Our sail-training ships and navigation schools want a timekeeper that needs no batteries and no ship's power.
Please design a hand-wound marine chronometer in its own carrying box, 250 a year.

1. It is wound daily, but must run at least 48 hours, in case a winding is missed. A day's winding should take no more than ten half-turns of the hand. It must keep going while it is wound, and must not be possible to overwind.
2. It shows hours, minutes and seconds, counted to half a second, and the time since winding. The minute circle is at least 80 mm across.
3. The daily rate may shift by no more than 3 seconds between 5 and 35 °C.
4. The dial stays within 5 degrees of level while the box leans up to 45 degrees any way. For carrying, the instrument must be held still.
5. Any officer may read it; only the keyholder may reach the winding and the hands. When nobody is reading it, the glass must be protected; uncovering it takes no key and under 10 N.
6. Shut, it stands in a shelf bay 280 mm wide, 250 mm deep and 210 mm high, with handles in any position and the key in the lock. Mass is at most 5.5 kg.
7. There is a handle at each side. Either one must take 60 N.
8. Nothing on the outside may rust in sea air. Whatever is used for winding stows in the box.
9. It stands among traditional ship's joinery, and should suit it.
10. Aim for a works cost under 2,500 euros.
11. The maker is a small instrument and joinery shop. It cannot grind pivots finer than about 0.65 mm, and this volume does not pay for press tools. One adjuster brings every piece to time, and must be able to do so without changing parts.

# The design

Three of these needs govern the rest. The mass limit of 5.5 kg is 54 N, so 60 N on a handle means that one hand may lift the whole box. Half-second counting sets the beat. And a steel balance spring loses roughly 11 s a day per degree: 330 s over the 30 degrees, where I am allowed 3.

**From the dial out to the walls**

To keep the dial level I hang the instrument on two crossed axes: a bowl in a ring, the ring in the side walls. A single axis would follow rolling but not pitching. I could wind through the dial, but then the glass comes off every day and the hands lie bare. So the bowl turns over, and the key enters from below through a hole with a sprung shutter.

That choice sizes the box. The minute circle is 90 mm, seen through a 94 mm opening, in a bowl 113 mm across and 52 mm deep below its pivots. With a 14 mm corner radius, the bowl's furthest point is hypot(42.5, 38) + 14 = 71 mm from the pivots. It therefore turns inside a ring of 72 mm inner radius, above a floor 73 mm down. The ring is 4 mm thick, and its pivot heads reach 79.5 mm. The walls stand at 83 mm inside and, being 12 mm thick, at 95 mm outside: a box 190 mm square.

A half-ring of brass in the bowl balances it sideways, and its centre of mass lies an estimated 10.6 mm below the pivots. With friction of 0.2 on 3 mm pivots, it can hang off level by about 0.2 × 1.5 / 10.6 = 0.028 rad, or 1.6 degrees. For carrying, a bevelled latch enters slots in ring and bowl, and a thumb nut clamps it.

**Even pull for two days**

The mainspring gives 280 N mm run down and 545 N mm wound. Driving the train straight from its barrel would nearly double the force on the escapement between those states. I accept the cost of a fusee, a cone from which a chain pulls. With the chain at 22.45 mm on the barrel, the torque is 280 × 16.5 / 22.45 = 206 N mm at the cone's large end, and 545 × 8.5 / 22.45 = 206 N mm at its small end. The spring, 14 × 0.4 mm, then works at 6 × 545 / (14 × 0.4²) = 1460 MPa, so I buy a proper clock spring.

The great wheel has 90 teeth on a centre pinion of 14, so one turn of the fusee lasts 6.43 hours. A finger and star outside the top plate stop the winding after 8.75 turns, or 56 hours. A day needs 3.7 turns. A second spring between fusee and great wheel, held by its own ratchet, drives the train during winding. The key has a ratchet too, and slips if turned the wrong way.

**Half seconds, warm and cold**

A lever escapement has sliding pallets that need oil, and oil thickens in the cold. I choose a detent escapement, which pushes the balance directly, once in each full swing. With a swing of 0.5 s, one of 15 teeth passes each half second, and 80/10 to the escape pinion gives 120 steps a minute. The hairspring is 0.3 mm steel wire of about 346 mm active length: 206,000 × 0.000398 / 346 = 0.237 N mm/rad. With an estimated balance inertia of 1500 g mm², the period is 0.50 s.

A plain balance would leave the whole 330 s. So its two rims are 0.8 mm steel inside 0.6 mm brass, each free at one end, and warmth curls them inward. Sliding weights set how much this corrects, by my estimate 8 to 12 s a day per degree. The steel is stainless 420, because it grows little: 10.3 millionths per degree against 19.9 for brass. The adjuster draws the hairspring through its stud for the coarse rate and turns two nuts for the fine rate.

The shop's grinding limit puts the escape and balance pivots at 0.67 mm. That costs friction, and it is the point I trust least.

**Who may open what**

A single glazed lid would leave the glass exposed; a solid one would have to be unlocked for every reading. Three tiers solve both. The base holds the instrument. A glazed middle tier locks to it with a hooked bolt that slides 4 mm sideways. A plain lid above opens by a push button, which goes in 1.5 mm and bends a bronze hook out of the lid's catch. The hook's ledge is undercut by 10 degrees, so pulling on the lid draws the hook in.

The walls are varnished mahogany, with rebated mitres that hide the end grain. Floor, lid panel and window frame are mahogany-faced plywood, since wide solid panels would swell against their glued rebates.

For handles, finger recesses would cut through a 12 mm wall. Fixed handles would always stand out. I use cast brass bails that hang flat, and stop level on two heels when raised. At 60 N and 22.5 mm reach, heels 5 mm high would push back with 270 to 405 N between them, depending on where they bear. That would put 70 to 110 MPa in the necks of 4 mm pivots, against a yield of about 120. A neck that breaks drops the box on someone's feet, so the pivots are 5 mm thick and the heels 7.5 mm high: 110 × (4/5)³ × 5/7.5 = 38 MPa, under a third of the yield. The posts are 10 mm high, to keep enough metal outside the eyes.

**Making it**

Cost decides the bowl. Turned from solid, it would start as a 113 × 57 mm billet of 4.9 kg, more than the finished product weighs; spun from sheet, it wastes little. Cost also limits the jewels to the eight fastest bearings, in stock 3 mm sizes; slower arbors run in the brass plates. Without press tools, flat pieces are cut from sheet and the corner bindings folded. Posts, gimbal pivots and pillars are turned, and gear wheels hobbed. Each movement plate has its pivot holes reamed in one set-up. Bails and lock key are investment cast. I buy hinges, glass, chain, mainspring, jewels and screws.

The movement is built on the pillar plate: pillars, mounting ring, train, barrel and fusee, then the top plate and stop-work. Escape wheel and balance follow with their cocks, and the delicate detent slides in last. Motion work, dial and hands go on the other side. The movement drops into the bowl, and the bezel clamps it. The three tiers are glued up and fitted separately. Ring and bowl are hung in the base, and the tiers are hinged on.

**Check against the list**

1. Met: 56 hours against 48, 7.5 half-turns a day against 10, driven during winding, stopped at full wind.
2. Met: half-second steps, a dial for the time since winding, a 90 mm minute circle against 80.
3. To be tested. Compensation is a sum so far, and must match the spring within about 0.3%: even set right at 5 and 35 °C, a brass-and-steel balance typically gains some 2 s a day between them, which leaves 1 s of the 3. If trials exceed that, the balance needs an auxiliary compensation.
4. Travel met: the ring swings 60 degrees each way against 45, and the bowl all round. The 2 degrees or so off level is to be tested. The latch holds both axes.
5. Met for access. With both ends bare, the two hinge pins between base and middle tier could be driven out with a punch. A brass bar therefore fills the gap between these hinges and covers the pins' inner ends; its screws are inside the box. The outer ends are flush, with nothing to pull on. The keyholder can still take the tier off by the hinge screws inside. The button must be held in while the other hand lifts the lid; it needs 2 to 4 N by a sum, to be tested.
6. Met: 254 mm wide with both handles raised, 221 mm deep with the key in, 183 mm high; 4.6 kg. The limits are 280, 250 and 210 mm, and 5.5 kg.
7. To be tested. By the sum, 60 N puts 38 MPa in the necks of the 5 mm pivots, under a third of the yield. The bail's arms take more beside their knuckles: 30 × 19.3 / 12.3 = 47 MPa, still under half.
8. Met: outside are brass and lacquered brass, with key and hinge pins of stainless 316. The winding key stands in a rear corner. Inside, the lock spring and much of the movement are plain steel, and depend on oil. The hairspring must run dry, so it needs a thin protective finish such as bluing, which isn't in the model yet.
9. Mahogany and polished brass; yours to judge on the first sample.
10. Not costed. Spinning, few jewels and stock parts serve it. Shop hours and bought parts must be priced for 250 a year before release.
11. Pivots met at 0.67 mm, with no press tools. The adjustments are there, but their range must still be summed against the spread in wire and weights. I expect a balance swing of only 150 to 190 degrees, and that must be tried first. The hour hand's spring grip on its pipe also needs a trial.

design.py (build123d, millimetres) builds the pieces and their assembly, and ends with product, the parts list, where each made piece names the folder of its shop programs. Its other words: bodies: what moves as one, the first standing still; joins: how the copies of a body hold; joints: a tree, each at 0 in the pose drawn; after: joints that move first; holds_by: the pair that keeps a setting, or hand, or load; loose: taken away before the rest moves; stops: copies that meet at the end of a range; loops: pins that close a linkage; couples: gears, screws, belts and cables; followers: pushed along until they touch; springs: their two ends; cables: drawn only; order: each copy with the way it comes from, and how far; show: about six seconds of the product at work; comes_out: pulls right out; along: threaded on before the wire is fixed; pushed: stays until it is moved on; bends: pressed aside as the other moves; in_place: wound, tied or threaded where it sits; limbs: a latch, tab or flap that bends as part of its piece; carries: the load of its use; yearly: how many are made in a year; spec: the ratings, loads, sizes and flows of such a product; turn: leaves its place by turning; tolerances: datums, sizes and fits that matter, by piece. Part 1 of 4:

FILE: design.py
"""Two-day marine chronometer, hung in gimbals in a brass-bound, three-tier mahogany box."""
from math import acos, asin, atan2, cos, degrees, hypot, pi, radians, sin, sqrt, tan
from typing import NamedTuple

from build123d import *


def polar(radius, angle):
    return Vector(radius * cos(radians(angle)), radius * sin(radians(angle)))


def bearing(start, end):
    return degrees(atan2(end.Y - start.Y, end.X - start.X))


def meet(a, reach_a, b, reach_b):
    """The point at these distances from a and b, on the right of the way from a to b."""
    span = (b - a).length
    return a + polar(reach_a, bearing(a, b) - degrees(acos((reach_a**2 + span**2 - reach_b**2) / (2 * reach_a * span))))


class Gear(NamedTuple):
    teeth: int
    module: float
    shift: float

    @property
    def tip(self):
        return self.module * (self.teeth / 2 + 1 + self.shift)

    @property
    def backlash(self):
        return round(self.module / 10, 3)


def centres(wheel, pinion):
    return wheel.module * (wheel.teeth + pinion.teeth) / 2


# ---- Box. A wall's x runs along it, its y inward from the outer face, its z up from the table.
HALF = 95
BAIZE, SEAM, LID_SEAM, TOP = 1, 95, 163, 183
WALL, MITRE = 12, 8  # walls meet in a rebated mitre
CORNER_BREAK, EDGE_BREAK, QUIRK = 0.9, 0.5, 2
REBATE, PANEL = 3, 6
RIM = WALL - REBATE
PANEL_SIZE = 2 * (HALF - RIM) - 0.2
FRAME_Z, FRAME, WINDOW, GLASS, GLASS_LAP = 150, 9, 124, 3, 5
BEAD_W, BEAD_T = 12, 3
BLOCK, BLOCK_TOP, SOCKET, SOCKET_DEPTH = 22, 70, 8.5, 25
CORNER = HALF - WALL - BLOCK / 2
RECESS_R = 2.1
INLAY, INLAY_R = 0.8, 0.8  # inlays have the router's radius at their corners
BINDING_L, BINDING_W, BINDING_PINS, TIP_RELIEF = 27.5, 11, (11, 23), 1.75
BANDS = (BAIZE + BINDING_W / 2, 67.5, 131.5, TOP - BINDING_W / 2)
PIN_XS = [s * (HALF - p) for s in (-1, 1) for p in BINDING_PINS]
PIN_D, PIN_L, PIN_HEAD, PIN_PILOT = 1.2, 6, 2, 0.9
CORNER_PIN = Vector(17, 5)
NAME_Z, NAME_SCREWS, LABEL_HOLE = 124, [(-25.5, 0), (25.5, 0)], 1.8
DISC_Z, DISC_SCREWS = 43, [(0, -12), (0, 12)]
FITTING, SCREW_HOLE, SCREW_SINK = 1.5, 2.2, 4  # brass plate for 2 mm countersunk wood screws

# ---- Hinges and stay
HINGE_XS, HINGE_L, HINGE_W, KNUCKLE, HINGE_SCREWS, HINGE_SCREW_Y = (-50, 50), 32, 9, 2, (-10, 10), 5
HINGE_Y, LID_OPEN, TIER_OPEN = HALF + KNUCKLE, 95, 92
GUARD_L, GUARD_DROP, GUARD_SCREWS, GUARD_SINK = HINGE_XS[1] - HINGE_XS[0] - HINGE_L - 0.2, 8, (-22, 22), 1
STAY_TOP, STAY_FOOT, STAY_BUSH = Vector(55, 105), Vector(60, 84), 4.5  # y and z on the left wall
STAY_REACH = ((STAY_TOP - (HINGE_Y, SEAM)).rotate(Axis.Z, -TIER_OPEN) + (HINGE_Y, SEAM) - STAY_FOOT).length

# ---- Lid catch
BUTTON_Z, BUTTON_D, BUTTON_PINS = 149.5, 5.4, [(x, z) for x in (-5.5, 5.5) for z in (-4.5, 4.5)]
BUTTON_FLANGE, BUTTON_TRAVEL = 1, 1.5
HOOK_Z, HOOK_T, HOOK_W, HOOK_R, HOOK_SCREWS = 104, 0.6, 10, 1.2, (4, 12)
HOOK_FOOT, HOOK_LEAN, HOOK_CHANNEL = 18, 3, 3.5
HOOK_RUNS = ((HOOK_FOOT, HOOK_LEAN), (45.2, 150), (3, 0))  # straight length, then bend
HOOK_ROOM, HOOK_POCKET, CATCH_EDGE, CATCH_DRAW, CATCH_SCREWS = 13, 7, 6.9, 10, [(-12.5, 7), (12.5, 7)]

# ---- Lock
SHIELD_Z, SHIELD_PINS, KEY_Z = 79, [(x, z) for x in (-10, 10) for z in (-4.5, 4.5)], 80
KEY_D, BIT, BIT_T, KEY_TIP = 4, 6, 2, 2.4
CASE_W, CASE_LOW, CASE_T, CASE_POCKET, CASE_SCREW_HOLE = 52, 70, 4, 2.2, 2.4
CAP_Y = WALL - FITTING
CASE_SCREWS, CAP_SCREWS = [(-18, 76), (18, 76)], [(x, z) for x in (-31, 31) for z in (74, 88)]
BOLT_T, BOLT_LOW, BOLT_HIGH, BOLT_END, THROW = 2, 83, 89, 22, 4
BOLT_Y, TALON_X, TALON_W = CAP_Y - CASE_POCKET / 2, 15.5, 3
LOCK_SPRING_T, LOCK_SPRING_R, LOCK_SPRING_LEG, LOCK_SPRING_BEND, NOTCH = 0.3, 1.2, 9, 40, 0.35
LOCK_SPRING_RISE = (LOCK_SPRING_LEG * sin(radians(LOCK_SPRING_BEND / 2)) + LOCK_SPRING_R + LOCK_SPRING_T
                    - LOCK_SPRING_R * cos(radians(LOCK_SPRING_BEND / 2)))
STRIKE_SCREWS, TALON_ROOM = [(-29, 7), (29, 7)], 5.5

# ---- Handles
POST_X, POST_Z, POST_D, POST_H, POST_SHANK, POST_THREAD, EYE, EYE_D = 35, 78, 10.5, 10, 19, 8, 4, 5.3
BAIL_D, BAIL_ARM, BAIL_REACH, BAIL_R, GRIP_D = 5, 27, 22.5, 17, 7.5
HEEL = 7.5
BAIL_DROP = 90 + degrees(asin((FITTING + EYE - GRIP_D / 2) / BAIL_REACH))

# ---- Gimbals and bowl, with z from the pivots
GIMBAL_Z, RING_OUT, RING_IN, RING_H, PIVOT, NUT_D, NUT_T = 80, 76, 72, 16, 3, 14, 5
BOWL_R, BOWL_T, BOWL_LOW, BOWL_TOP, BOWL_CORNER = 56.5, 3, -52, 5, 14
RIM_R, RIM_LOW, RIM_TOP, RIM_BORE, BEZEL_THREAD = 61, -7, 11, 107, 120
FLANGE_TOP, BEZEL_D, BEZEL_LOW, BEZEL_TOP, CRYSTAL_D, CRYSTAL_Z = 13, 124, 5.5, 23.5, 104, 21.3
RIM_PIN, DRIVER_SLOT = polar(56.5, 90), (1.5, 1.2)
PIVOT_HEAD, PIVOT_STAND, PIVOT_RELIEF, BUSH_D, BUSH_SPIGOT, BUSH_L = (8, 2.5), 1, 1.3, 10, 8, WALL + 0.5
RING_PIVOT_L, BOWL_PIVOT_L = HALF + FITTING + PIVOT_STAND - RING_OUT - 0.1, RING_OUT + PIVOT_STAND - RIM_R - 0.1
LATCH_L, LATCH_W, LATCH_T, LATCH_LEAD, LATCH_STUD, SAW_R = 41, 6, 5, 2, 12, 25
LATCH_SWING = 45 + degrees(asin((BLOCK - LATCH_W) / 2 / LATCH_L))
RING_SLOT = (Vector(RING_IN, LATCH_W / 2 + 0.03) + polar(SAW_R, -47)).rotate(Axis.Z, -45)  # centres of the slitting saw
RIM_SLOT = polar(57.4 + SAW_R, -47)
SHUTTER_ARM, SHUTTER_T, SHUTTER_OPEN, SHUTTER_PIN_R, SHUTTER_POST_L, STUD_NECK = 14, 1.5, 60, 8, 6.5, 3
SHUTTER_PIN_AT = 180 + SHUTTER_OPEN / 2
SHUTTER_WIRE, SHUTTER_COIL_R, SHUTTER_COIL_Z, SHUTTER_PRELOAD = 0.5, 3.3, -5.2, 45
WINDER_D, WINDER_L, WINDER_STEM, WING_T, WING_SEAT, SQUARE, SOCKET_SQUARE, SOCKET_BORE = 8, 32, 4, 2, 5, 4, 6, 11
SLEEVE_D, SLEEVE_Z, DOG_Z, DOG_RAMP, DOG_INNER, KEY_SPRING = 12, (26, 42), 27.3, 35, 2, (0.5, 5.6, 7)  # wire, outside, fitted length
CLIP_Z, CLIP_GROOVE, CLIP_T = SLEEVE_Z[1] + KEY_SPRING[2], 3.2, 0.6
POISE_R, POISE_BORE_R, POISE_T, POISE_WAY = 45.5, 30.5, 8, 299
POISE_SCREWS, POISE_CHAMFER = [polar(37, a) for a in (-50, 50)], POISE_R - BOWL_R + BOWL_CORNER

# ---- Movement, with z from the pillar plate's inner face, dial upward
MOVEMENT_Z, PLATE_R, PLATE, PILLAR_L, DIAL_Z, DIAL_T = 2, 50, 3, 24, 11, 1
BACK_Z = -PILLAR_L - PLATE  # the top plate's outer face
SHAKE, DOWEL, CROSS_PIN, SPIGOT, PILLAR_HOLE = 0.05, 2, 1, 2.7, 7
JEWEL, JEWEL_SEAT = 3, 2.98  # friction jewels, pressed in until the arbor has its end shake
FINE_PIVOT, PIVOT_PLAY = 0.97, 0.03
ESCAPE_PIVOT = BALANCE_PIVOT = 0.67  # as fine as they can be ground
GREAT, CENTRE_PINION = Gear(90, 0.5, -0.3), Gear(14, 0.5, 0.3)  # 8.75 turns of the fusee last 56 hours
CENTRE_WHEEL, THIRD_PINION = Gear(96, 0.4, -0.35), Gear(12, 0.4, 0.35)
THIRD_WHEEL, FOURTH_PINION = Gear(75, 0.4, -0.4), Gear(10, 0.4, 0.4)  # 60 turns to one of the centre wheel
FOURTH_WHEEL, ESCAPE_PINION = Gear(80, 0.3, -0.4), Gear(10, 0.3, 0.4)  # one escape tooth each half second
MINUTE_WHEEL, CANNON = Gear(45, 0.4, -0.25), Gear(15, 0.4, 0.25)
HOUR_WHEEL, MINUTE_PINION = Gear(48, 0.4, -0.35), Gear(12, 0.4, 0.35)
INDICATOR_WHEEL, INDICATOR_PINION = Gear(120, 0.3, -0.35), Gear(12, 0.3, 0.35)
CENTRE, FOURTH, INDICATOR, BARREL = Vector(0, 0), Vector(0, -24), Vector(0, 23), Vector(-27, 6)
FUSEE = meet(CENTRE, centres(GREAT, CENTRE_PINION), INDICATOR, centres(INDICATOR_WHEEL, INDICATOR_PINION))
THIRD = meet(CENTRE, centres(CENTRE_WHEEL, THIRD_PINION), FOURTH, centres(THIRD_WHEEL, FOURTH_PINION))
ESCAPE = FOURTH + polar(centres(FOURTH_WHEEL, ESCAPE_PINION), -20)
MINUTE = polar(centres(MINUTE_WHEEL, CANNON), 215)
SHUTTER = FUSEE - (SHUTTER_ARM, 0)
PILLARS = [polar(40, a) for a in (0, 120, 240)]
DIAL_SCREWS, PLATE_SCREWS = ([polar(47, a + turn) for a in (0, 120, 240)] for turn in (0, 60))
# Lower and upper face of each wheel, and of each pinion's leaves
CENTRE_Z, THIRD_Z, FOURTH_Z, GREAT_Z = (-2.3, -0.8), (-6.2, -5), (-4, -3), (-5, -3)
CENTRE_LEAVES, THIRD_LEAVES = (-5.6, CENTRE_Z[0]), (THIRD_Z[1], -0.5)
FOURTH_LEAVES, ESCAPE_LEAVES = (-7, FOURTH_Z[0]), (-5, -2.3)
DIAL_WHEEL_Z, CANNON_LEAVES, HOUR_Z = (3.5, 4.5), (3.3, 5.5), (5.6, 6.8)
MINUTE_LEAVES = (DIAL_WHEEL_Z[1], 7.5)
HAND_T, SMALL_HAND_Z, SMALL_ARBOR_TOP, HOUR_HAND_Z, MINUTE_HAND_Z = 0.5, 12.3, 13.1, 13.4, 14.5
HOUR_COLLET, MINUTE_COLLET, COLLET_L = (5, 6.2), (3, 5.5), 3  # bore and outside
MINUTE_PIN_H, WAIST, WAIST_Z = 1.6, 2.7, (7, 9)
PIPE_D, PIPE_L, SLIT, SPLIT = 2, 5, 0.4, 0.5
# Barrel and fusee
BARREL_R, BARREL_BORE, BARREL_Z, BARREL_END, CAP_D, CORE = 22, 41, (-23.8, -7), 1.2, 42, 10
MAINSPRING_W, MAINSPRING_T, HOOK_NECK, HOOK_NECK_L = 14, 0.4, 2.6, 0.6
BARREL_MID = sum(BARREL_Z) / 2
CHAIN_HOOK_Z = -21
LAYER, LAYER_Z = 1, (-6.05, -7.1, -8.15)  # maintaining spring, maintaining ratchet, winding ratchet
FUSEE_TURNS, FUSEE_BIG, FUSEE_SMALL, GROOVE, GROOVE_PITCH, GROOVE_Z, GROOVE_CUTTER = 8.75, 16.5, 8.5, 1, 1.5, -9.4, 12
FUSEE_SEAT, FUSEE_JOURNAL, CHAIN, FUSEE_COLLET_Z = 5.5, 6.5, 0.9, (GREAT_Z[1] + SHAKE, -0.35)
STACK_PIN_R, SPRING_GAP, MAINTAIN, RATCHET_PINS = 17.2, 40, 14, [(-5, 0), (5, 0)]
WINDING_RATCHET, MAINTAINING_RATCHET, SETUP_RATCHET = (24, 8, 0.5), (90, 20, 0.5), (14, 9, 2)  # teeth, radius, depth
CLICK_T, CLICK_W, CLICK_PRESS, CLICK_SLANT, SETUP_L, SETUP_SLANT = 0.8, 0.4, 0.15, 18, 10, 30
PAWL_L, PAWL_AT, PAWL_PRESS = 17, 159, 0.3
PAWL_POST = FUSEE + polar(MAINTAINING_RATCHET[1] - MAINTAINING_RATCHET[2], PAWL_AT) + polar(PAWL_L, PAWL_AT - 90 + CLICK_SLANT)
SETUP_SCREW = BARREL + polar(SETUP_RATCHET[1] - SETUP_RATCHET[2], 180) + polar(SETUP_L, 90 + SETUP_SLANT)
# Geneva stop-work outside the top plate: a finger steps the star on once a turn, and meets its uncut rim at either end
STAR_SPAN, STAR_WAY, STAR_R, STAR_T, STAR_PITCH, STAR_GAPS, STAR_GAP, STAR_STUD = 17, 110, 11.8, 2, 36, 8, 3.3, 2.5
LOCKING_DISC_R, FINGER_R, FINGER_W, SQUARE_Z = 6, 7, 2.4, BACK_Z - 0.1
HORN_RELIEF_AT, HORN_RELIEF_R = 19, 1.2
STAR, FINGER_WAY = FUSEE + polar(STAR_SPAN, STAR_WAY), STAR_WAY - 180 * (STAR_GAPS + 1 - FUSEE_TURNS)
FINGER_PIN_Z, SETUP_PIN_Z = (SQUARE_Z - thickness - CROSS_PIN / 2 - 0.1 for thickness in (STAR_T, FITTING))
# Escapement; heights count outward from the top plate
ESCAPE_TEETH, ESCAPE_R, TOOTH_LAND, TOOTH_FRONT, TOOTH_BACK, ESCAPE_T, ESCAPE_HUB_H = 15, 7, 0.8, 30, 42, 0.3, (-1.05, 0.95)
ROLLER_R, ROLLER_H, PALLET_T, PALLET_L, UNLOCK_R, UNLOCK_D, UNLOCK_LEAD = 3.5, (0.3, 1.3), 0.5, 1.7, 2.4, 0.8, 29
HOLLOW, HOLLOW_R = polar(4, 16), 1.45
BALANCE = ESCAPE + (0, 10.15)
LOCKING = ESCAPE + polar(ESCAPE_R, 90 + 1.5 * 360 / ESCAPE_TEETH + TOOTH_LAND / 2)
DETENT_OFFSET = 0.4  # the blade points this far past the balance staff, which keeps its lift small
DETENT_WAY = bearing(BALANCE, LOCKING) + degrees(asin(DETENT_OFFSET / (LOCKING - BALANCE).length))
STONE_X, STONE_W, STONE_DRAW = sqrt((LOCKING - BALANCE).length ** 2 - DETENT_OFFSET**2), 0.7, 8
DETENT_FRAME = Pos(LOCKING) * Pos(Z=BACK_Z) * Rot(Z=DETENT_WAY) * Pos(-STONE_X, 0) * Rot(X=180)  # y points away from the wheel
BLADE_H, DETENT_T, HORN_X, FLEXURE, FLEXURE_T, FLEXURE_H = (1.6, 2.5), 0.5, 2.6, (17, 23), 0.06, (1.3, 2.8)
DETENT_FOOT, DETENT_SCREW, DETENT_LIFT, DETENT_PRELOAD = (24.6, 31.6), (28.1, 2.6), 1.9, 3
PASSING_X, PASSING_FOOT, PASSING_T, PASSING_STRIP, PASSING_PRELOAD = UNLOCK_R - 0.1, (13.5, 16), 0.04, 0.3, 1
BLOCK_H, BLOCK_W, BLOCK_ARM_Y, BLOCK_SCREW, BLOCK_PINS = 5.8, 11, (1.2, 5), (28.1, 8), [(17, 3.1), (23.8, 8)]
BANKING, BANKING_HEAD, BANKING_L = (8, 4.2), (3.2, 1.2), 8
ESCAPE_COCK, BALANCE_COCK = (11.5, 4.2, 6.4), (19.5, 19.8, 22.8)  # reach, underside and top of the arm
COCK_NOSE, COCK_FOOT, COCK_W, COCK_PIN_Y = (-3.5, 2.5), 8, 14, 4.8
ESCAPE_FRAME = Pos(ESCAPE) * Pos(Z=BACK_Z) * Rot(Z=10) * Rot(X=180)
BALANCE_FRAME = Pos(BALANCE) * Pos(Z=BACK_Z) * Rot(Z=100) * Rot(X=180)
BALANCE_R, BALANCE_H, BALANCE_HUB, ARM_W, LAMINA_STEEL, LAMINA_BRASS, RIM_START, RIM_SPAN, RIM_CUT = 12.5, (7.4, 10.4), (8.5, 2.5), 4, 0.8, 0.6, 9, 155, 1.6
BALANCE_T, STEEL_R = BALANCE_H[1] - BALANCE_H[0], BALANCE_R + LAMINA_STEEL
WEIGHT_R, WEIGHT_D, WEIGHT_H, WEIGHT_SLOT, WEIGHT_AT = BALANCE_R + (LAMINA_STEEL + LAMINA_BRASS) / 2, 7, 7.5, 1.5, 135
TIMING_NUT, TIMING_SLIT, TIMING_NUT_R, TIMING_STUD_R = (3.5, 2.5), 1.7, 14.5, 17.8
# Hairspring. A run of wire is a straight length, or a bend: angle, radius, pitch
HAIR_WIRE, HAIR_R, HAIR_COILS, HAIR_PITCH, HAIR_END_R, HAIR_TAIL, HAIR_HOLE = 0.3, 6.5, 7.35, 0.7, 4, 3, 0.4
HAIR_H, COLLET_H, COLLET_TAIL_R, STUD_D, STUD_GRIP = 11.3, (10.5, 13.6), 3.6, 3, 1.2
HAIR_SEAT, HAIR_PLAY = 0.1, (HAIR_HOLE - HAIR_WIRE) / 2  # from the wire's axis to the floor that backs it, and to its hole's axis
HAIR_SCREW_L, DOG_D, DOG_L = 3, 0.8, 0.9  # ISO 4028 M1.6 with the long dog, which reaches past the end of a blind thread
END_CURVE = [(216.9, 5.38, 0), (60.6, 2.38, 0), STUD_D / 2 + HAIR_TAIL]  # a Phillips curve: the coils breathe about the staff
HAIR_RUNS = [*END_CURVE[::-1], (360 * HAIR_COILS, HAIR_R, HAIR_PITCH), *END_CURVE]
HAIR_TURN, STUD_H = sum(run[0] for run in HAIR_RUNS[1:-1]), HAIR_H + HAIR_COILS * HAIR_PITCH
STUD_L = BALANCE_COCK[2] - STUD_H  # from the wire to the top of the cock
STUD_SCREW_WAY = 90 + bearing(Vector(COCK_NOSE), Vector(BALANCE_COCK[0], COCK_W / 2))

SUB, UP, DOWN = Mode.SUBTRACT, (Align.CENTER, Align.CENTER, Align.MIN), (Align.CENTER, Align.CENTER, Align.MAX)
OUTSIDE, INSIDE = Plane.XZ, Plane((0, WALL, 0), x_dir=(1, 0, 0), z_dir=(0, -1, 0))


# ---- Sketches and features that many pieces share
def patch(x0, x1, y0, y1, radius=0):
    with BuildSketch() as sketch:
        with Locations(((x0 + x1) / 2, (y0 + y1) / 2)):
            RectangleRounded(x1 - x0, y1 - y0, radius) if radius else Rectangle(x1 - x0, y1 - y0)
    return sketch.sketch


def lathe_section(z, *runs, bore=0):
    """Half section of a turned piece from z; a run is a diameter and the z where it ends."""
    points = [(bore / 2, z)]
    for d, end in runs:
        points += [(d / 2, points[-1][1]), (d / 2, end)]
    return half_section(*points, (bore / 2, points[-1][1]))


def half_section(*points):
    with BuildSketch(Plane.XZ) as sketch:
        Polygon(*points, align=None)
    return sketch.sketch


def spindle(*section):
    """Stepped, with a lead-in on each end that is stouter than a fine pivot."""
    with BuildPart() as part:
        revolve(lathe_section(*section), Axis.Z)
        if ends := [edge for edge in (*end_edges(part, 0), *end_edges(part, -1)) if edge.radius > FINE_PIVOT / 2 + 0.1]:
            chamfer(ends, 0.3)
    return part.part


def drill(plane, points, d, depth):
    """Holes from the plane, against its normal; a negative depth goes along it."""
    with Locations(plane), Locations(*points):
        Cylinder(d / 2, abs(depth), align=DOWN if depth > 0 else UP, mode=SUB)


def countersink(plane, points, d, sink, depth):
    with Locations(plane), Locations(*points):
        CounterSinkHole(d / 2, sink / 2, depth, 90)


def recess(plane, sketch, depth):
    extrude(plane * sketch, depth, dir=-plane.z_dir, mode=SUB)


def level(z):
    return Plane.XY.offset(z)


def lifted(points, z):
    return [(x, y + z) for x, y in points]


def end_edges(part, end):
    return part.edges().filter_by(GeomType.CIRCLE).group_by(Axis.Z)[end]


def bent_strip(thickness, width, radius, runs):
    """A strip that starts along x with its underside on z = 0 and folds upward."""
    with BuildLine() as middle:
        at, heading = Vector(0, thickness / 2), 0
        for length, angle in runs:
            at = Line(at, at + polar(length, heading)) @ 1
            if angle:
                at = JernArc(at, polar(1, heading), radius + thickness / 2, angle) @ 1
                heading += angle
    with BuildPart() as strip:
        with BuildSketch(Plane.YZ):
            add(patch(-width / 2, width / 2, 0, thickness))
        sweep(path=Plane.XZ * middle.wire())
    return strip.part


def bent_wire(d, start, heading, runs):
    """Round wire that starts level and bends to the left; a bend with a pitch winds coils upward."""
    at, path = Vector(start), []
    for run in runs:
        if isinstance(run, tuple):
            angle, radius, pitch = run
            bend = Edge.make_helix(pitch, pitch * angle / 360, radius) if pitch else Edge.make_circle(radius, start_angle=0, end_angle=angle)
            path.append(Pos(at + polar(radius, heading + 90)) * Rot(Z=heading - 90) * bend)
            heading += angle
        else:
            path.append(Edge.make_line(at, at + polar(run, heading)))
        at = path[-1] @ 1
    with BuildPart() as part:
        with BuildSketch(Plane(start, z_dir=path[0] % 0)):
            Circle(d / 2)
        sweep(path=Wire(path), clean=False)
    return part.part


def cross_hole(z, d, reach):
    """Along x, through the axis."""
    drill(Plane.YZ.offset(reach), [(0, z)], d, 2 * reach)

def gear_outline(gear):
    """Involute teeth of 20 degrees, the first on the x axis."""
    pitch = gear.module * gear.teeth / 2
    base, root = pitch * cos(radians(20)), gear.tip - 2.25 * gear.module
    thickness = gear.module * (pi / 2 + 2 * gear.shift * tan(radians(20))) - gear.backlash
    low = max(root, base)

    def flank(radius):
        roll = [tan(acos(base / r)) - acos(base / r) for r in (pitch, radius)]
        return degrees(thickness / 2 / pitch + roll[0] - roll[1])

    with BuildLine() as tooth:
        for side in (-1, 1):
            ThreePointArc([polar(r, side * flank(r)) for r in (low, (2 * low + gear.tip) / 3, gear.tip)])
            if root < base:
                Line(polar(root, side * flank(low)), polar(low, side * flank(low)))
        CenterArc((0, 0), gear.tip, -flank(gear.tip), 2 * flank(gear.tip))
        CenterArc((0, 0), root, flank(low), 360 / gear.teeth - 2 * flank(low))
    return Face(Wire([edge.rotate(Axis.Z, 360 * k / gear.teeth) for k in range(gear.teeth) for edge in tooth.edges()]))


def add_teeth(gear, span):
    extrude(Pos(Z=span[0]) * gear_outline(gear), span[1] - span[0], dir=(0, 0, 1))


def ratchet_outline(teeth, radius, depth, way):
    """Saw teeth whose steep faces look anticlockwise (way 1) or clockwise (-1); a root lies on the x axis."""
    with BuildSketch() as sketch:
        corners = [polar(r, 360 * k / teeth) for k in range(teeth) for r in (radius, radius - depth)[::way]]
        Polygon(*corners, align=None)
    return sketch.sketch


# ---- Woodwork
def binding_seats(bands, reach):
    """Both ends of each band, carried past the wall's end and past an edge that the band touches."""
    with BuildSketch() as seats:
        for z in bands:
            low, high = z - BINDING_W / 2 - 3 * (z == BANDS[0]), z + BINDING_W / 2 + 3 * (z == BANDS[-1])
            add(patch(HALF - reach, HALF + 3, low, high, INLAY_R))
        mirror(about=Plane.YZ)
    return seats.sketch


class Tier(NamedTuple):
    low: float
    high: float
    bands: tuple
    groove: tuple
    lines: tuple  # vee cuts that break the edges and mark off the beads


BASE = Tier(BAIZE, SEAM, BANDS[:2], (BAIZE, BAIZE + PANEL), (BAIZE, SEAM))
MIDDLE = Tier(SEAM, LID_SEAM, BANDS[2:3], (FRAME_Z, FRAME_Z + FRAME + 0.1), (SEAM, SEAM + QUIRK, LID_SEAM - QUIRK, LID_SEAM))
LID = Tier(LID_SEAM, TOP, BANDS[3:], (TOP - PANEL, TOP), (LID_SEAM, TOP))


def wall(tier, rebated):
    """Front and back are rebated behind the mitre; the sides end square in that rebate."""
    with BuildPart() as part:
        with BuildSketch(level(tier.low)):
            step = [(HALF - WALL, MITRE), (HALF - WALL, WALL)] if rebated else [(HALF - MITRE, WALL)]
            end = [(HALF - CORNER_BREAK, 0), (HALF - CORNER_BREAK / 2, CORNER_BREAK / 2), (HALF - MITRE, MITRE), *step]
            Polygon(*end, *[(-x, y) for x, y in end[::-1]], align=None)
        extrude(amount=tier.high - tier.low)
        with BuildSketch(Plane.YZ), Locations(*[(0, z) for z in tier.lines]):
            RegularPolygon(EDGE_BREAK, 4)
        extrude(amount=HALF, both=True, mode=SUB)
        recess(INSIDE, patch(-HALF, HALF, *tier.groove), -REBATE)
        recess(OUTSIDE, binding_seats(tier.bands, BINDING_L), INLAY)
        recess(OUTSIDE, binding_seats(tier.bands, TIP_RELIEF), 2)  # room for the binding's bend
        drill(OUTSIDE, [(x, z) for x in PIN_XS for z in tier.bands], PIN_PILOT, PIN_L)
    return part.part


def hinge_seats(z, way):
    for x in HINGE_XS:
        recess(level(z), patch(x - HINGE_L / 2 - 0.05, x + HINGE_L / 2 + 0.05, -5, HINGE_W + 0.05, RECESS_R), way * FITTING)
        drill(level(z), [(x + dx, HINGE_SCREW_Y) for dx in HINGE_SCREWS], 1.4, way * 10)


def shield_outline():
    with BuildSketch() as sketch:
        with BuildLine():
            Line((0, 7.5), (11.5, 7.5))
            RadiusArc((11.5, 7.5), (13.7, 5.7), -2.6)
            ThreePointArc((13.7, 5.7), (19, 0), (13.7, -5.7))
            RadiusArc((13.7, -5.7), (11.5, -7.5), -2.6)
            Line((11.5, -7.5), (0, -7.5))
            mirror(about=Plane.YZ)
        make_face()
        fillet([v for v in sketch.vertices() if abs(v.Y) > 7 and abs(v.X) > 1], INLAY_R)
    return sketch.sketch


def button_plate_outline():
    with BuildSketch() as sketch:
        Circle(10.1)
        Rectangle(30, 15.5, mode=Mode.INTERSECT)
        fillet([v for v in sketch.vertices() if abs(v.Y) > 7], INLAY_R)
    return sketch.sketch


def keyhole(d, width):
    with BuildSketch() as sketch:
        Circle(d / 2)
        add(patch(-width / 2, width / 2, -BIT - 0.5, 0, 0.9))
    return sketch.sketch


def case_outline(top):
    return patch(-CASE_W / 2, CASE_W / 2, CASE_LOW, top, RECESS_R)


def cap_outline(top):
    return patch(-35.5, 35.5, CASE_LOW - 1, top, RECESS_R)


def catch_outline(back):
    return patch(-17, 17, 2.5, back, RECESS_R)


def strike_outline(back):
    return patch(-33.5, 33.5, 2.5, back, RECESS_R)


def make_base_front():
    with BuildPart() as part:
        add(wall(BASE, True))
        recess(OUTSIDE, Pos(0, SHIELD_Z) * shield_outline(), INLAY)
        recess(OUTSIDE, Pos(0, KEY_Z) * keyhole(5.6, 3.4), WALL)
        recess(INSIDE, cap_outline(SEAM + 5), -FITTING)
        recess(INSIDE, case_outline(SEAM + 5), -FITTING - CASE_T)
        drill(OUTSIDE, lifted(SHIELD_PINS, SHIELD_Z), PIN_PILOT, PIN_L - 0.5)
        drill(OUTSIDE, lifted(DISC_SCREWS, DISC_Z), 1.1, 7.5)
        drill(INSIDE, CAP_SCREWS, 1.4, -8)
    return part.part


def make_base_back():
    with BuildPart() as part:
        add(wall(BASE, True))
        hinge_seats(SEAM, 1)
        guard_holes = [(x, SEAM - GUARD_DROP / 2) for x in GUARD_SCREWS]
        drill(OUTSIDE, guard_holes, 2.2, WALL)
        drill(INSIDE, guard_holes, 4.5, -GUARD_SINK)
    return part.part


def make_base_right():
    with BuildPart() as part:
        add(wall(BASE, False))
        drill(OUTSIDE, [(-POST_X, POST_Z), (POST_X, POST_Z)], 4.2, WALL)
        drill(OUTSIDE, [(0, GIMBAL_Z)], BUSH_D + 0.2, WALL)
    return part.part


def make_base_left():
    with BuildPart() as part:
        add(make_base_right())
        drill(INSIDE, [(-STAY_FOOT.X, STAY_FOOT.Y)], 2.1, -8)
    return part.part


def make_middle_front():
    with BuildPart() as part:
        add(wall(MIDDLE, True))
        recess(OUTSIDE, Pos(0, BUTTON_Z) * button_plate_outline(), INLAY)
        drill(OUTSIDE, [(0, BUTTON_Z)], 8.5, INLAY + BUTTON_FLANGE + BUTTON_TRAVEL)
        drill(OUTSIDE, [(0, BUTTON_Z)], 4.5, WALL)
        drill(OUTSIDE, lifted(BUTTON_PINS, BUTTON_Z), PIN_PILOT, PIN_L)
        drill(OUTSIDE, lifted(NAME_SCREWS, NAME_Z), 1.1, 7.5)
        recess(INSIDE, patch(-HOOK_ROOM / 2, HOOK_ROOM / 2, HOOK_Z + HOOK_FOOT - 2, LID_SEAM + 5, RECESS_R), -HOOK_CHANNEL)
        drill(INSIDE, [(0, HOOK_Z + z) for z in HOOK_SCREWS], 1.1, -7.5)
        recess(level(SEAM), strike_outline(WALL + 5), -FITTING)
        recess(level(SEAM), patch(-24, 24, 7, WALL + 5, RECESS_R), -TALON_ROOM)
        drill(level(SEAM), STRIKE_SCREWS, 1.4, -10)
    return part.part


def make_middle_back():
    with BuildPart() as part:
        add(wall(MIDDLE, True))
        hinge_seats(SEAM, -1)
        hinge_seats(LID_SEAM, 1)
    return part.part


def make_middle_right():
    return wall(MIDDLE, False)


def make_middle_left():
    with BuildPart() as part:
        add(wall(MIDDLE, False))
        drill(INSIDE, [(-STAY_TOP.X, STAY_TOP.Y)], 2.1, -8)
    return part.part


def lid_wall(rebated):
    with BuildPart() as part:
        add(wall(LID, rebated))
        for end in (-HALF, HALF):
            recess(level(TOP), patch(end - BINDING_L, end + BINDING_L, 0, WALL), INLAY)
        drill(level(TOP), [(s * (HALF - CORNER_PIN.X), CORNER_PIN.Y) for s in (-1, 1)], PIN_PILOT, PIN_L)
    return part.part


def make_lid_front():
    with BuildPart() as part:
        add(lid_wall(True))
        recess(level(LID_SEAM), catch_outline(WALL + 5), -FITTING)
        recess(level(LID_SEAM), patch(-HOOK_ROOM / 2, HOOK_ROOM / 2, 4.5, WALL + 5, RECESS_R), -HOOK_POCKET)
        drill(level(LID_SEAM), CATCH_SCREWS, 1.4, -10)
    return part.part


def make_lid_back():
    with BuildPart() as part:
        add(lid_wall(True))
        hinge_seats(LID_SEAM, -1)
    return part.part


def make_lid_side():
    return lid_wall(False)


def make_floor():
    with BuildPart() as part:
        Box(PANEL_SIZE, PANEL_SIZE, PANEL, align=UP)
    return part.part


def make_lid_panel():
    with BuildPart() as part:
        add(make_floor())
        with BuildSketch(level(PANEL)):  # seats for the corner plates
            Rectangle(2 * HALF, 2 * HALF)
            RectangleRounded(2 * (HALF - RIM), 2 * (HALF - RIM), BINDING_L - RIM, mode=SUB)
        extrude(amount=-INLAY, mode=SUB)
    return part.part


def make_baize():
    with BuildPart() as part:
        extrude(patch(1 - HALF, HALF - 1, 1 - HALF, HALF - 1, 1), BAIZE)
    return part.part


def frame_notch():
    return patch(-HOOK_ROOM / 2, HOOK_ROOM / 2, -HALF, WALL + 4 - HALF, 3.2)


def make_window_frame():
    with BuildPart() as part:
        Box(PANEL_SIZE, PANEL_SIZE, FRAME, align=UP)
        for half, depth in (WINDOW / 2, FRAME), (WINDOW / 2 + GLASS_LAP + 1, GLASS):
            recess(level(FRAME), patch(-half, half, -half, half, 3.2), depth)
        recess(level(FRAME), frame_notch(), FRAME)
    return part.part


def make_glazing_bead():
    with BuildPart() as part:
        with BuildSketch():
            Trapezoid(WINDOW + 2 * BEAD_W, BEAD_W, 45)
        extrude(amount=BEAD_T / 2, both=True)
    return part.part


def make_corner_block():
    with BuildPart() as part:
        Box(BLOCK, BLOCK, BLOCK_TOP - BAIZE - PANEL, align=DOWN)
        drill(Plane.XY, [(0, 0)], SOCKET, SOCKET_DEPTH)
    return part.part


# ---- Brass work of the box
BINDING_RUNS = ((BINDING_L - 2 * INLAY, 90), (BINDING_L - 2 * INLAY, 0))


def make_binding():
    with BuildPart() as part:
        add(bent_strip(INLAY, BINDING_W, INLAY, BINDING_RUNS))
        fillet(part.edges().filter_by(Axis.Z).group_by(Axis.X)[0] + part.edges().filter_by(Axis.X).group_by(Axis.Z)[-1], INLAY_R)
        for leg in Plane((BINDING_L, 0, 0), x_dir=(-1, 0, 0), z_dir=(0, 0, -1)), Plane((BINDING_L, 0, 0), x_dir=(0, 0, 1), z_dir=(1, 0, 0)):
            countersink(leg, [(p, 0) for p in BINDING_PINS], PIN_D, PIN_HEAD, INLAY)
    return part.part


CORNER_PINS = [(CORNER_PIN.X, CORNER_PIN.Y), (CORNER_PIN.Y, CORNER_PIN.X)]


def make_corner_plate():
    """Let into the lid's top, behind the binding; the origin is the lid's corner."""
    with BuildPart() as part:
        with BuildSketch() as plan:
            add(patch(INLAY, BINDING_L, INLAY, BINDING_L))
            fillet(plan.vertices().sort_by_distance((0, 0, 0))[0], INLAY)
            with Locations((BINDING_L, BINDING_L)):
                Circle(BINDING_L - RIM, mode=SUB)
        extrude(amount=-INLAY)
        countersink(Plane.XY, CORNER_PINS, PIN_D, PIN_HEAD, INLAY)
    return part.part


def make_escutcheon():
    with BuildPart() as part:
        extrude(shield_outline(), INLAY, dir=(0, 0, -1))
        recess(Plane.XY, Pos(0, KEY_Z - SHIELD_Z) * keyhole(5.2, BIT_T + 0.4), INLAY)
        countersink(Plane.XY, SHIELD_PINS, PIN_D, PIN_HEAD, INLAY)
    return part.part


def make_button_plate():
    with BuildPart() as part:
        extrude(button_plate_outline(), INLAY, dir=(0, 0, -1))
        Hole(BUTTON_D / 2 + 0.15)
        countersink(Plane.XY, BUTTON_PINS, PIN_D, PIN_HEAD, INLAY)
    return part.part


def make_name_plate():
    with BuildPart() as part:
        extrude(patch(-27.5, 27.5, -6.7, 6.7, 1.2), INLAY)
        drill(Plane.XY, NAME_SCREWS, LABEL_HOLE, -INLAY)
    return part.part


def make_number_disc():
    with BuildPart() as part:
        Cylinder(31.5 / 2, INLAY, align=UP)
        drill(Plane.XY, DISC_SCREWS, LABEL_HOLE, -INLAY)
    return part.part


def domed_section(d, rim, crown, *runs):
    """A head with a domed end from z = rim to crown, on a stepped shank that runs downward."""
    with BuildSketch(Plane.XZ) as sketch:
        with BuildLine():
            TangentArc((0, crown), (d / 2, rim), tangent=(1, 0))
            points = [(d / 2, rim)]
            for step, end in runs:
                points += [(step / 2, points[-1][1]), (step / 2, end)]
            Polyline(*points[1:], (0, points[-1][1]), (0, crown))
        make_face()
    return sketch.sketch


def make_button():
    stem = WALL - (BUTTON_Z + 1.5 - HOOK_Z - HOOK_FOOT) * tan(radians(HOOK_LEAN))  # ends on the hook's leaning face
    with BuildPart() as part:
        revolve(domed_section(BUTTON_D, BUTTON_TRAVEL, 2.8, (BUTTON_D, -INLAY), (8, -INLAY - BUTTON_FLANGE), (4, -stem)), Axis.Z)
        chamfer(end_edges(part, 0), 0.5)
    return part.part


def make_catch_spring():
    with BuildPart() as part:
        add(bent_strip(HOOK_T, HOOK_W, HOOK_R, HOOK_RUNS))
        drill(Plane.XY, [(x, 0) for x in HOOK_SCREWS], LABEL_HOLE, -HOOK_T)
    return part.part


def edge_plate(outline, openings, screws):
    """A plate let into a tier's lower edge, square where it meets the inner face."""
    with BuildPart() as part:
        with BuildSketch():
            add(outline(WALL + 5))
            add(patch(-HALF, HALF, 0, WALL), mode=Mode.INTERSECT)
            add(openings, mode=SUB)
        extrude(amount=FITTING)
        countersink(Plane((0, 0, 0), x_dir=(-1, 0, 0), z_dir=(0, 0, -1)), screws, SCREW_HOLE, SCREW_SINK, FITTING)
    return part.part


def make_catch_plate():
    """The hook's ledge falls away from its edge, so that a pull on the lid draws the hook in."""
    with BuildPart() as part:
        add(edge_plate(catch_outline, [patch(-HOOK_ROOM / 2, HOOK_ROOM / 2, CATCH_EDGE, WALL + 5, 0.5)], CATCH_SCREWS))
        with BuildSketch(Plane.YZ):
            Polygon((0, FITTING), (0, FITTING - CATCH_EDGE * tan(radians(CATCH_DRAW))), (CATCH_EDGE, FITTING), align=None)
        extrude(amount=HOOK_ROOM / 2, both=True, mode=SUB)
    return part.part


def talon_slots(play, low, high):
    half = (TALON_W + THROW) / 2 + play
    return [patch(x - half, x + half, low, high) for x in (-TALON_X, TALON_X)]


def make_strike():
    return edge_plate(strike_outline, talon_slots(0.5, BOLT_Y - BOLT_T / 2 - 0.5, BOLT_Y + BOLT_T / 2 + 0.4), STRIKE_SCREWS)


def make_lock_case():
    with BuildPart() as part:
        with BuildSketch():
            add(case_outline(SEAM + 5))
            add(patch(-HALF, HALF, 0, SEAM), mode=Mode.INTERSECT)
        extrude(amount=-CASE_T)
        with BuildSketch():
            add(patch(-BOLT_END, BOLT_END, BOLT_LOW - 0.1, BOLT_HIGH + 0.1, 1.1))
            add(patch(-10.3, 10.3, BOLT_LOW, BOLT_HIGH - NOTCH + LOCK_SPRING_RISE, 1.1))
            add(talon_slots(0.2, BOLT_LOW, SEAM + 5))
            with Locations((0, KEY_Z)):
                Circle(BIT + 0.8)
        extrude(amount=-CASE_POCKET, mode=SUB)
        recess(Plane.XY, Pos(0, KEY_Z) * keyhole(KEY_D + 0.3, BIT_T + 0.4), CASE_T)
        drill(Plane.XY, CASE_SCREWS, 2, CASE_T)
    return part.part


def make_lock_cap():
    with BuildPart() as part:
        with BuildSketch():
            add(cap_outline(SEAM + 5))
            add(patch(-HALF, HALF, 0, SEAM), mode=Mode.INTERSECT)
        extrude(amount=FITTING)
        drill(Plane.XY, [(0, KEY_Z)], KEY_TIP + 0.3, -FITTING)
        drill(Plane.XY, CASE_SCREWS, CASE_SCREW_HOLE, -FITTING)
        countersink(level(FITTING), CAP_SCREWS, SCREW_HOLE, SCREW_SINK, FITTING)
    return part.part


def make_bolt():
    """Drawn back. The key's bit enters the gate and throws it toward +x; the spring drops into either notch."""
    reach, over = sqrt(BIT**2 - (BOLT_LOW - KEY_Z) ** 2), SEAM + FITTING + 0.5
    with BuildPart() as part:
        with BuildSketch():
            add(patch(-BOLT_END, BOLT_END - THROW, BOLT_LOW, BOLT_HIGH, 1.2))
            for x in (-TALON_X, TALON_X):
                back = x - (TALON_W + THROW) / 2
                add([patch(back, back + TALON_W, BOLT_LOW, over + 1), patch(back, back + TALON_W + THROW - 0.5, over, over + 2.8, 0.8)])
            add(patch(-reach - 0.05, reach - THROW + 0.05, KEY_Z, KEY_Z + BIT + 0.4, 0.4), mode=SUB)
            with Locations(*[(x, BOLT_HIGH - NOTCH + 2) for x in (0, -THROW)]):
                Circle(2, mode=SUB)
        extrude(amount=BOLT_T / 2, both=True)
    return part.part


LOCK_SPRING_RUNS = ((LOCK_SPRING_LEG, LOCK_SPRING_BEND), (LOCK_SPRING_LEG, 0))


def make_lock_spring():
    return bent_strip(LOCK_SPRING_T, BOLT_T, LOCK_SPRING_R, LOCK_SPRING_RUNS)


def make_key():
    """Along z from the wall's outer face, with the bit toward -y."""
    bit_end = -CAP_Y + 0.15
    with BuildPart() as part:
        revolve(lathe_section(12, (KEY_D, bit_end), (KEY_TIP, -WALL)), Axis.Z)
        with Locations((0, 0, 12)):
            Sphere(2.9, rotation=(0, 90, 0))
        with Locations((0, 0, 19)):
            Torus(5.5, 1.3, rotation=(0, 90, 0))
        with Locations((0, 0, 25)):
            Sphere(1.5, rotation=(0, 90, 0))
        with BuildSketch(level(bit_end)):
            Circle(BIT)
            add(patch(-BIT_T / 2, BIT_T / 2, -BIT - 1, 0), mode=Mode.INTERSECT)
        extrude(amount=CASE_POCKET - 0.3)
    return part.part


def make_stay():
    shut = (STAY_TOP - STAY_FOOT).length
    with BuildPart() as part:
        with BuildSketch():
            add(patch(-4.5, STAY_REACH + 4.5, -4.5, 4.5, 4.4))
            Circle(STAY_BUSH / 2 + 0.1, mode=SUB)
            with Locations(((shut + STAY_REACH - 1.1) / 2, 0)):
                SlotCenterToCenter(STAY_REACH - shut + 0.9, STAY_BUSH + 0.2, mode=SUB)
        extrude(amount=FITTING)
    return part.part


def make_stay_bush():
    with BuildPart() as part:
        revolve(lathe_section(0, (STAY_BUSH, FITTING + 0.4), (9, FITTING + 1.2), bore=3.1), Axis.Z)
    return part.part


def make_hinge_guard():
    """It fills the gap between the base's hinges, so that their pins can't be driven out. The origin is on the hinges' axis."""
    with BuildPart() as part:
        with BuildSketch(Plane.YZ), Locations((0, -GUARD_DROP / 2)):
            SlotCenterToCenter(GUARD_DROP, 2 * KNUCKLE, rotation=90)
        extrude(amount=GUARD_L / 2, both=True)
        drill(Plane.XZ.offset(KNUCKLE), [(x, -GUARD_DROP / 2) for x in GUARD_SCREWS], 2, 3.5)
    return part.part


def make_bail():
    """Raised: it turns about y and stands out along x, where its heels meet the handle plate."""
    inner_end, neck = BAIL_ARM - 3, POST_X - POST_D / 2 - 0.2
    with BuildPart() as part:
        with BuildLine():
            FilletPolyline((0, -BAIL_ARM), (BAIL_REACH, -BAIL_ARM), (BAIL_REACH, BAIL_ARM), (0, BAIL_ARM), radius=BAIL_R)
        with BuildSketch(Plane.YZ), Locations((-BAIL_ARM, 0)):
            Circle(BAIL_D / 2)
        sweep()
        with BuildSketch(Plane.XY.shift_origin((BAIL_REACH, 0, 0))):
            with BuildLine():
                swell = BAIL_ARM - BAIL_R + 3
                ThreePointArc((BAIL_D / 2 - 0.4, -swell), (GRIP_D / 2, 0), (BAIL_D / 2 - 0.4, swell))
                Polyline((BAIL_D / 2 - 0.4, swell), (0, swell), (0, -swell), (BAIL_D / 2 - 0.4, -swell))
            make_face()
        revolve(axis=Axis((BAIL_REACH, 0, 0), (0, 1, 0)))
        for side in (-1, 1):  # knuckles, pivots and heels
            with Locations(Plane((0, side * inner_end, 0), x_dir=(1, 0, 0), z_dir=(0, side, 0))):
                Cylinder(3.2, neck - inner_end, align=UP)
                Cylinder(2.5, POST_X + 1 - inner_end, align=UP)
            with Locations((-EYE / 2, side * (BAIL_ARM - 0.2), 0)):
                Box(EYE, 5.2, HEEL, align=UP)
    return part.part


def make_handle_post():
    with BuildPart() as part:
        revolve(domed_section(POST_D, POST_H - 1.8, POST_H, (POST_D, 0), (4, -POST_SHANK)), Axis.Z)
        fillet(part.edges().filter_by_position(Axis.Z, POST_H - 1.9, POST_H - 1.7), 1)
        chamfer(end_edges(part, 0), 0.5)
        drill(Plane.YZ.offset(POST_D / 2), [(0, EYE)], EYE_D, POST_D / 2 + 1.5)
    return part.part


def make_handle_plate():
    with BuildPart() as part:
        with BuildSketch():
            SlotCenterToCenter(2 * POST_X, 18)
        extrude(amount=FITTING)
        drill(Plane.XY, [(-POST_X, 0), (POST_X, 0)], 4.3, -FITTING)
        drill(Plane.XY, [(0, GIMBAL_Z - POST_Z)], BUSH_SPIGOT + 0.1, -FITTING)
    return part.part


# ---- Gimbals and bowl
def latch_slot(centre):
    with Locations(centre):
        Cylinder(SAW_R, LATCH_T + 0.2, mode=SUB)

def make_gimbal_ring():
    with BuildPart() as part:
        revolve(lathe_section(-RING_H / 2, (2 * RING_OUT, RING_H / 2), bore=2 * RING_IN), Axis.Z)
        chamfer(part.edges().filter_by(GeomType.CIRCLE), 0.4)
        for plane, d in (Plane.YZ, PIVOT), (Plane.XZ, 5):
            drill(plane.offset(RING_OUT), [(0, 0)], d, 2 * RING_OUT)
        latch_slot(RING_SLOT)
    return part.part

def pivot_screw(length):
    """M5, with a plain pivot beyond the thread. The slotted head stands clear, so that the screw can take up the end play."""
    with BuildPart() as part:
        revolve(lathe_section(PIVOT_HEAD[1], (PIVOT_HEAD[0], 0), (3.9, -PIVOT_RELIEF), (5, -length), (PIVOT - 0.05, -length - 4)), Axis.Z)
        chamfer([*end_edges(part, 0), *end_edges(part, -1)], 0.4)
        with Locations((0, 0, PIVOT_HEAD[1])):
            Box(PIVOT_HEAD[0] + 2, *DRIVER_SLOT, align=DOWN, mode=SUB)
    return part.part


def make_ring_pivot():
    return pivot_screw(RING_PIVOT_L)


def make_bowl_pivot():
    return pivot_screw(BOWL_PIVOT_L)


def make_pivot_bush():
    """Tapped M5 and soldered in the handle plate. It stands proud of the wall, so that the lock nut bears on metal."""
    with BuildPart() as part:
        revolve(lathe_section(-BUSH_L, (BUSH_D, 0), (BUSH_SPIGOT, FITTING), bore=5), Axis.Z)
    return part.part


def make_lock_nut():
    with BuildPart() as part:
        revolve(lathe_section(0, (NUT_D, NUT_T), bore=5), Axis.Z)
    return part.part


def make_latch_post():
    seat = GIMBAL_Z - LATCH_T / 2 - BLOCK_TOP
    with BuildPart() as part:
        revolve(lathe_section(-18, (SOCKET - 0.1, 0), (14, seat), (4, seat + LATCH_STUD)), Axis.Z)
        chamfer([*end_edges(part, 0), *end_edges(part, -1)], 0.5)
    return part.part


def make_latch():
    """Its bevels find the slots, and bring ring and bowl level."""
    with BuildPart() as part:
        with BuildSketch() as plan:
            Circle(7)
            with Locations((LATCH_L / 2, 0)):
                SlotCenterToCenter(LATCH_L, LATCH_W)
            fillet([v for v in plan.vertices() if 0 < v.X < 7 and abs(v.Y) > 1], 3)
        extrude(amount=LATCH_T / 2, both=True)
        chamfer(part.edges().filter_by(Axis.Z, reverse=True), LATCH_LEAD)
        Hole(2.1)
    return part.part


def make_bowl():
    with BuildPart() as part:
        with Locations((0, 0, BOWL_LOW)):
            Cylinder(BOWL_R, BOWL_TOP - BOWL_LOW, align=UP)
        fillet(end_edges(part, 0), BOWL_CORNER)
        offset(amount=-BOWL_T, openings=part.faces().sort_by(Axis.Z)[-1])
        drill(level(BOWL_LOW), [FUSEE], WINDER_D + 1.5, -BOWL_T)
        drill(level(BOWL_LOW), [SHUTTER, *(p.rotate(Axis.Z, POISE_WAY) for p in POISE_SCREWS)], 3.4, -BOWL_T)
        drill(level(BOWL_LOW), [SHUTTER + polar(SHUTTER_PIN_R, SHUTTER_PIN_AT)], DOWEL - 0.02, -BOWL_T)
    return part.part


def make_poise_weight():
    with BuildPart() as part:
        with BuildSketch():
            Circle(POISE_R)
            Circle(POISE_BORE_R, mode=SUB)
            add(patch(0, POISE_R, -POISE_R, POISE_R), mode=Mode.INTERSECT)
        extrude(amount=POISE_T)
        chamfer(end_edges(part, 0).sort_by(SortBy.RADIUS)[-1], POISE_CHAMFER)  # it clears the bowl's corner
        drill(Plane.XY, POISE_SCREWS, 3, -POISE_T)
    return part.part


def make_bowl_rim():
    with BuildPart() as part:
        revolve(lathe_section(RIM_LOW, (2 * RIM_R, BOWL_TOP), (BEZEL_THREAD - 1.6, BOWL_TOP + 2), (BEZEL_THREAD, RIM_TOP), bore=RIM_BORE), Axis.Z)
        drill(level(BOWL_TOP), [(0, 0)], 2 * BOWL_R + 0.1, BOWL_TOP - RIM_LOW)
        drill(Plane.XZ.offset(RIM_R), [(0, 0)], PIVOT, 2 * RIM_R)
        drill(level(RIM_TOP), [RIM_PIN], DOWEL - 0.02, 3.8)
        latch_slot(RIM_SLOT)
    return part.part


def make_bezel():
    """Knurled. It screws on the rim, M120 x 1, and clamps the mounting ring."""
    with BuildPart() as part:
        revolve(lathe_section(BEZEL_LOW, (BEZEL_D, BEZEL_TOP), bore=CRYSTAL_D - 10), Axis.Z)
        chamfer(end_edges(part, -1).sort_by(SortBy.RADIUS)[-1], 5)
        for d, z in (BEZEL_THREAD, RIM_TOP + 0.4), (BEZEL_THREAD - 1.1, FLANGE_TOP), (110, CRYSTAL_Z - 1.5):
            drill(level(z), [(0, 0)], d, z)
        drill(level(BEZEL_TOP), [(0, 0)], CRYSTAL_D + 2, BEZEL_TOP - CRYSTAL_Z)
    return part.part


def make_shutter():
    """Shut. The pin in its tail's slot stops it at both ends of its swing."""
    with BuildPart() as part:
        with BuildSketch():
            Circle(5.5)
            with Locations((SHUTTER_ARM, 0)):
                Circle(7)
            Polygon(polar(5.5, 96), polar(5.5, -96), polar(7, -96) + (SHUTTER_ARM, 0), polar(7, 96) + (SHUTTER_ARM, 0), align=None)
            with BuildLine(mode=Mode.PRIVATE):
                travel = CenterArc((0, 0), SHUTTER_PIN_R, SHUTTER_PIN_AT - SHUTTER_OPEN + 0.7, SHUTTER_OPEN - 1.4)
            SlotArc(travel, 6.6)
            SlotArc(travel, DOWEL + 0.2, mode=SUB)
        extrude(amount=-SHUTTER_T)
        Hole(2.35)
        drill(Plane.XY, [(SHUTTER_ARM, 0)], 2.5, SHUTTER_T)
    return part.part


def make_shutter_post():
    """The shutter turns on its first step, and the spring lies round the second."""
    with BuildPart() as part:
        revolve(lathe_section(0, (4.5, -SHUTTER_T - 0.15), (5.6, 0.8 - SHUTTER_POST_L), (9, -SHUTTER_POST_L), bore=3.1), Axis.Z)
    return part.part


def make_shutter_stud():
    """A thumb piece; the spring's long leg bears on its neck."""
    return spindle(0, (2.52, -SHUTTER_T), (STUD_NECK, -SHUTTER_T - 2), (5.5, -SHUTTER_POST_L))


def leg_root(reach, d):
    """The angle round the shutter's post from a peg to where the spring's leg, which lies against it, leaves the coil."""
    return degrees(acos((SHUTTER_COIL_R + (SHUTTER_WIRE + d) / 2) / reach))


SHORT_ROOT, LONG_ROOT = SHUTTER_PIN_AT + leg_root(SHUTTER_PIN_R, DOWEL), 360 - leg_root(SHUTTER_ARM, STUD_NECK)
SHUTTER_RUNS = [9, (5 * 360 + LONG_ROOT - SHORT_ROOT, SHUTTER_COIL_R, 0.6), 15.5]
SHORT_TIP = polar(SHUTTER_COIL_R, SHORT_ROOT) + polar(SHUTTER_RUNS[0], SHORT_ROOT - 90) + (0, 0, SHUTTER_COIL_Z)
LONG_TIP = polar(SHUTTER_COIL_R, LONG_ROOT) + polar(SHUTTER_RUNS[2], LONG_ROOT + 90) + (0, 0, SHUTTER_COIL_Z + SHUTTER_RUNS[1][0] / 360 * SHUTTER_RUNS[1][2])


def make_shutter_spring():
    return bent_wire(SHUTTER_WIRE, SHORT_TIP, SHORT_ROOT + 90, SHUTTER_RUNS)


def winding_pipe_blank():
    return spindle(0, (WINDER_D, WINDER_L), (WINDER_STEM, CLIP_Z), (CLIP_GROOVE, CLIP_Z + CLIP_T + 0.1), (WINDER_STEM, CLIP_Z + 2))


def make_winding_pipe():
    with BuildPart() as part:
        add(winding_pipe_blank())
        drill(Plane.XY, [(0, 0)], SQUARE + 0.1, -SOCKET_BORE)
        Box(SQUARE + 0.12, SQUARE + 0.12, SOCKET_SQUARE, align=UP, mode=SUB)
        cross_hole(DOG_Z, DOWEL - 0.02, WINDER_D / 2)
    return part.part
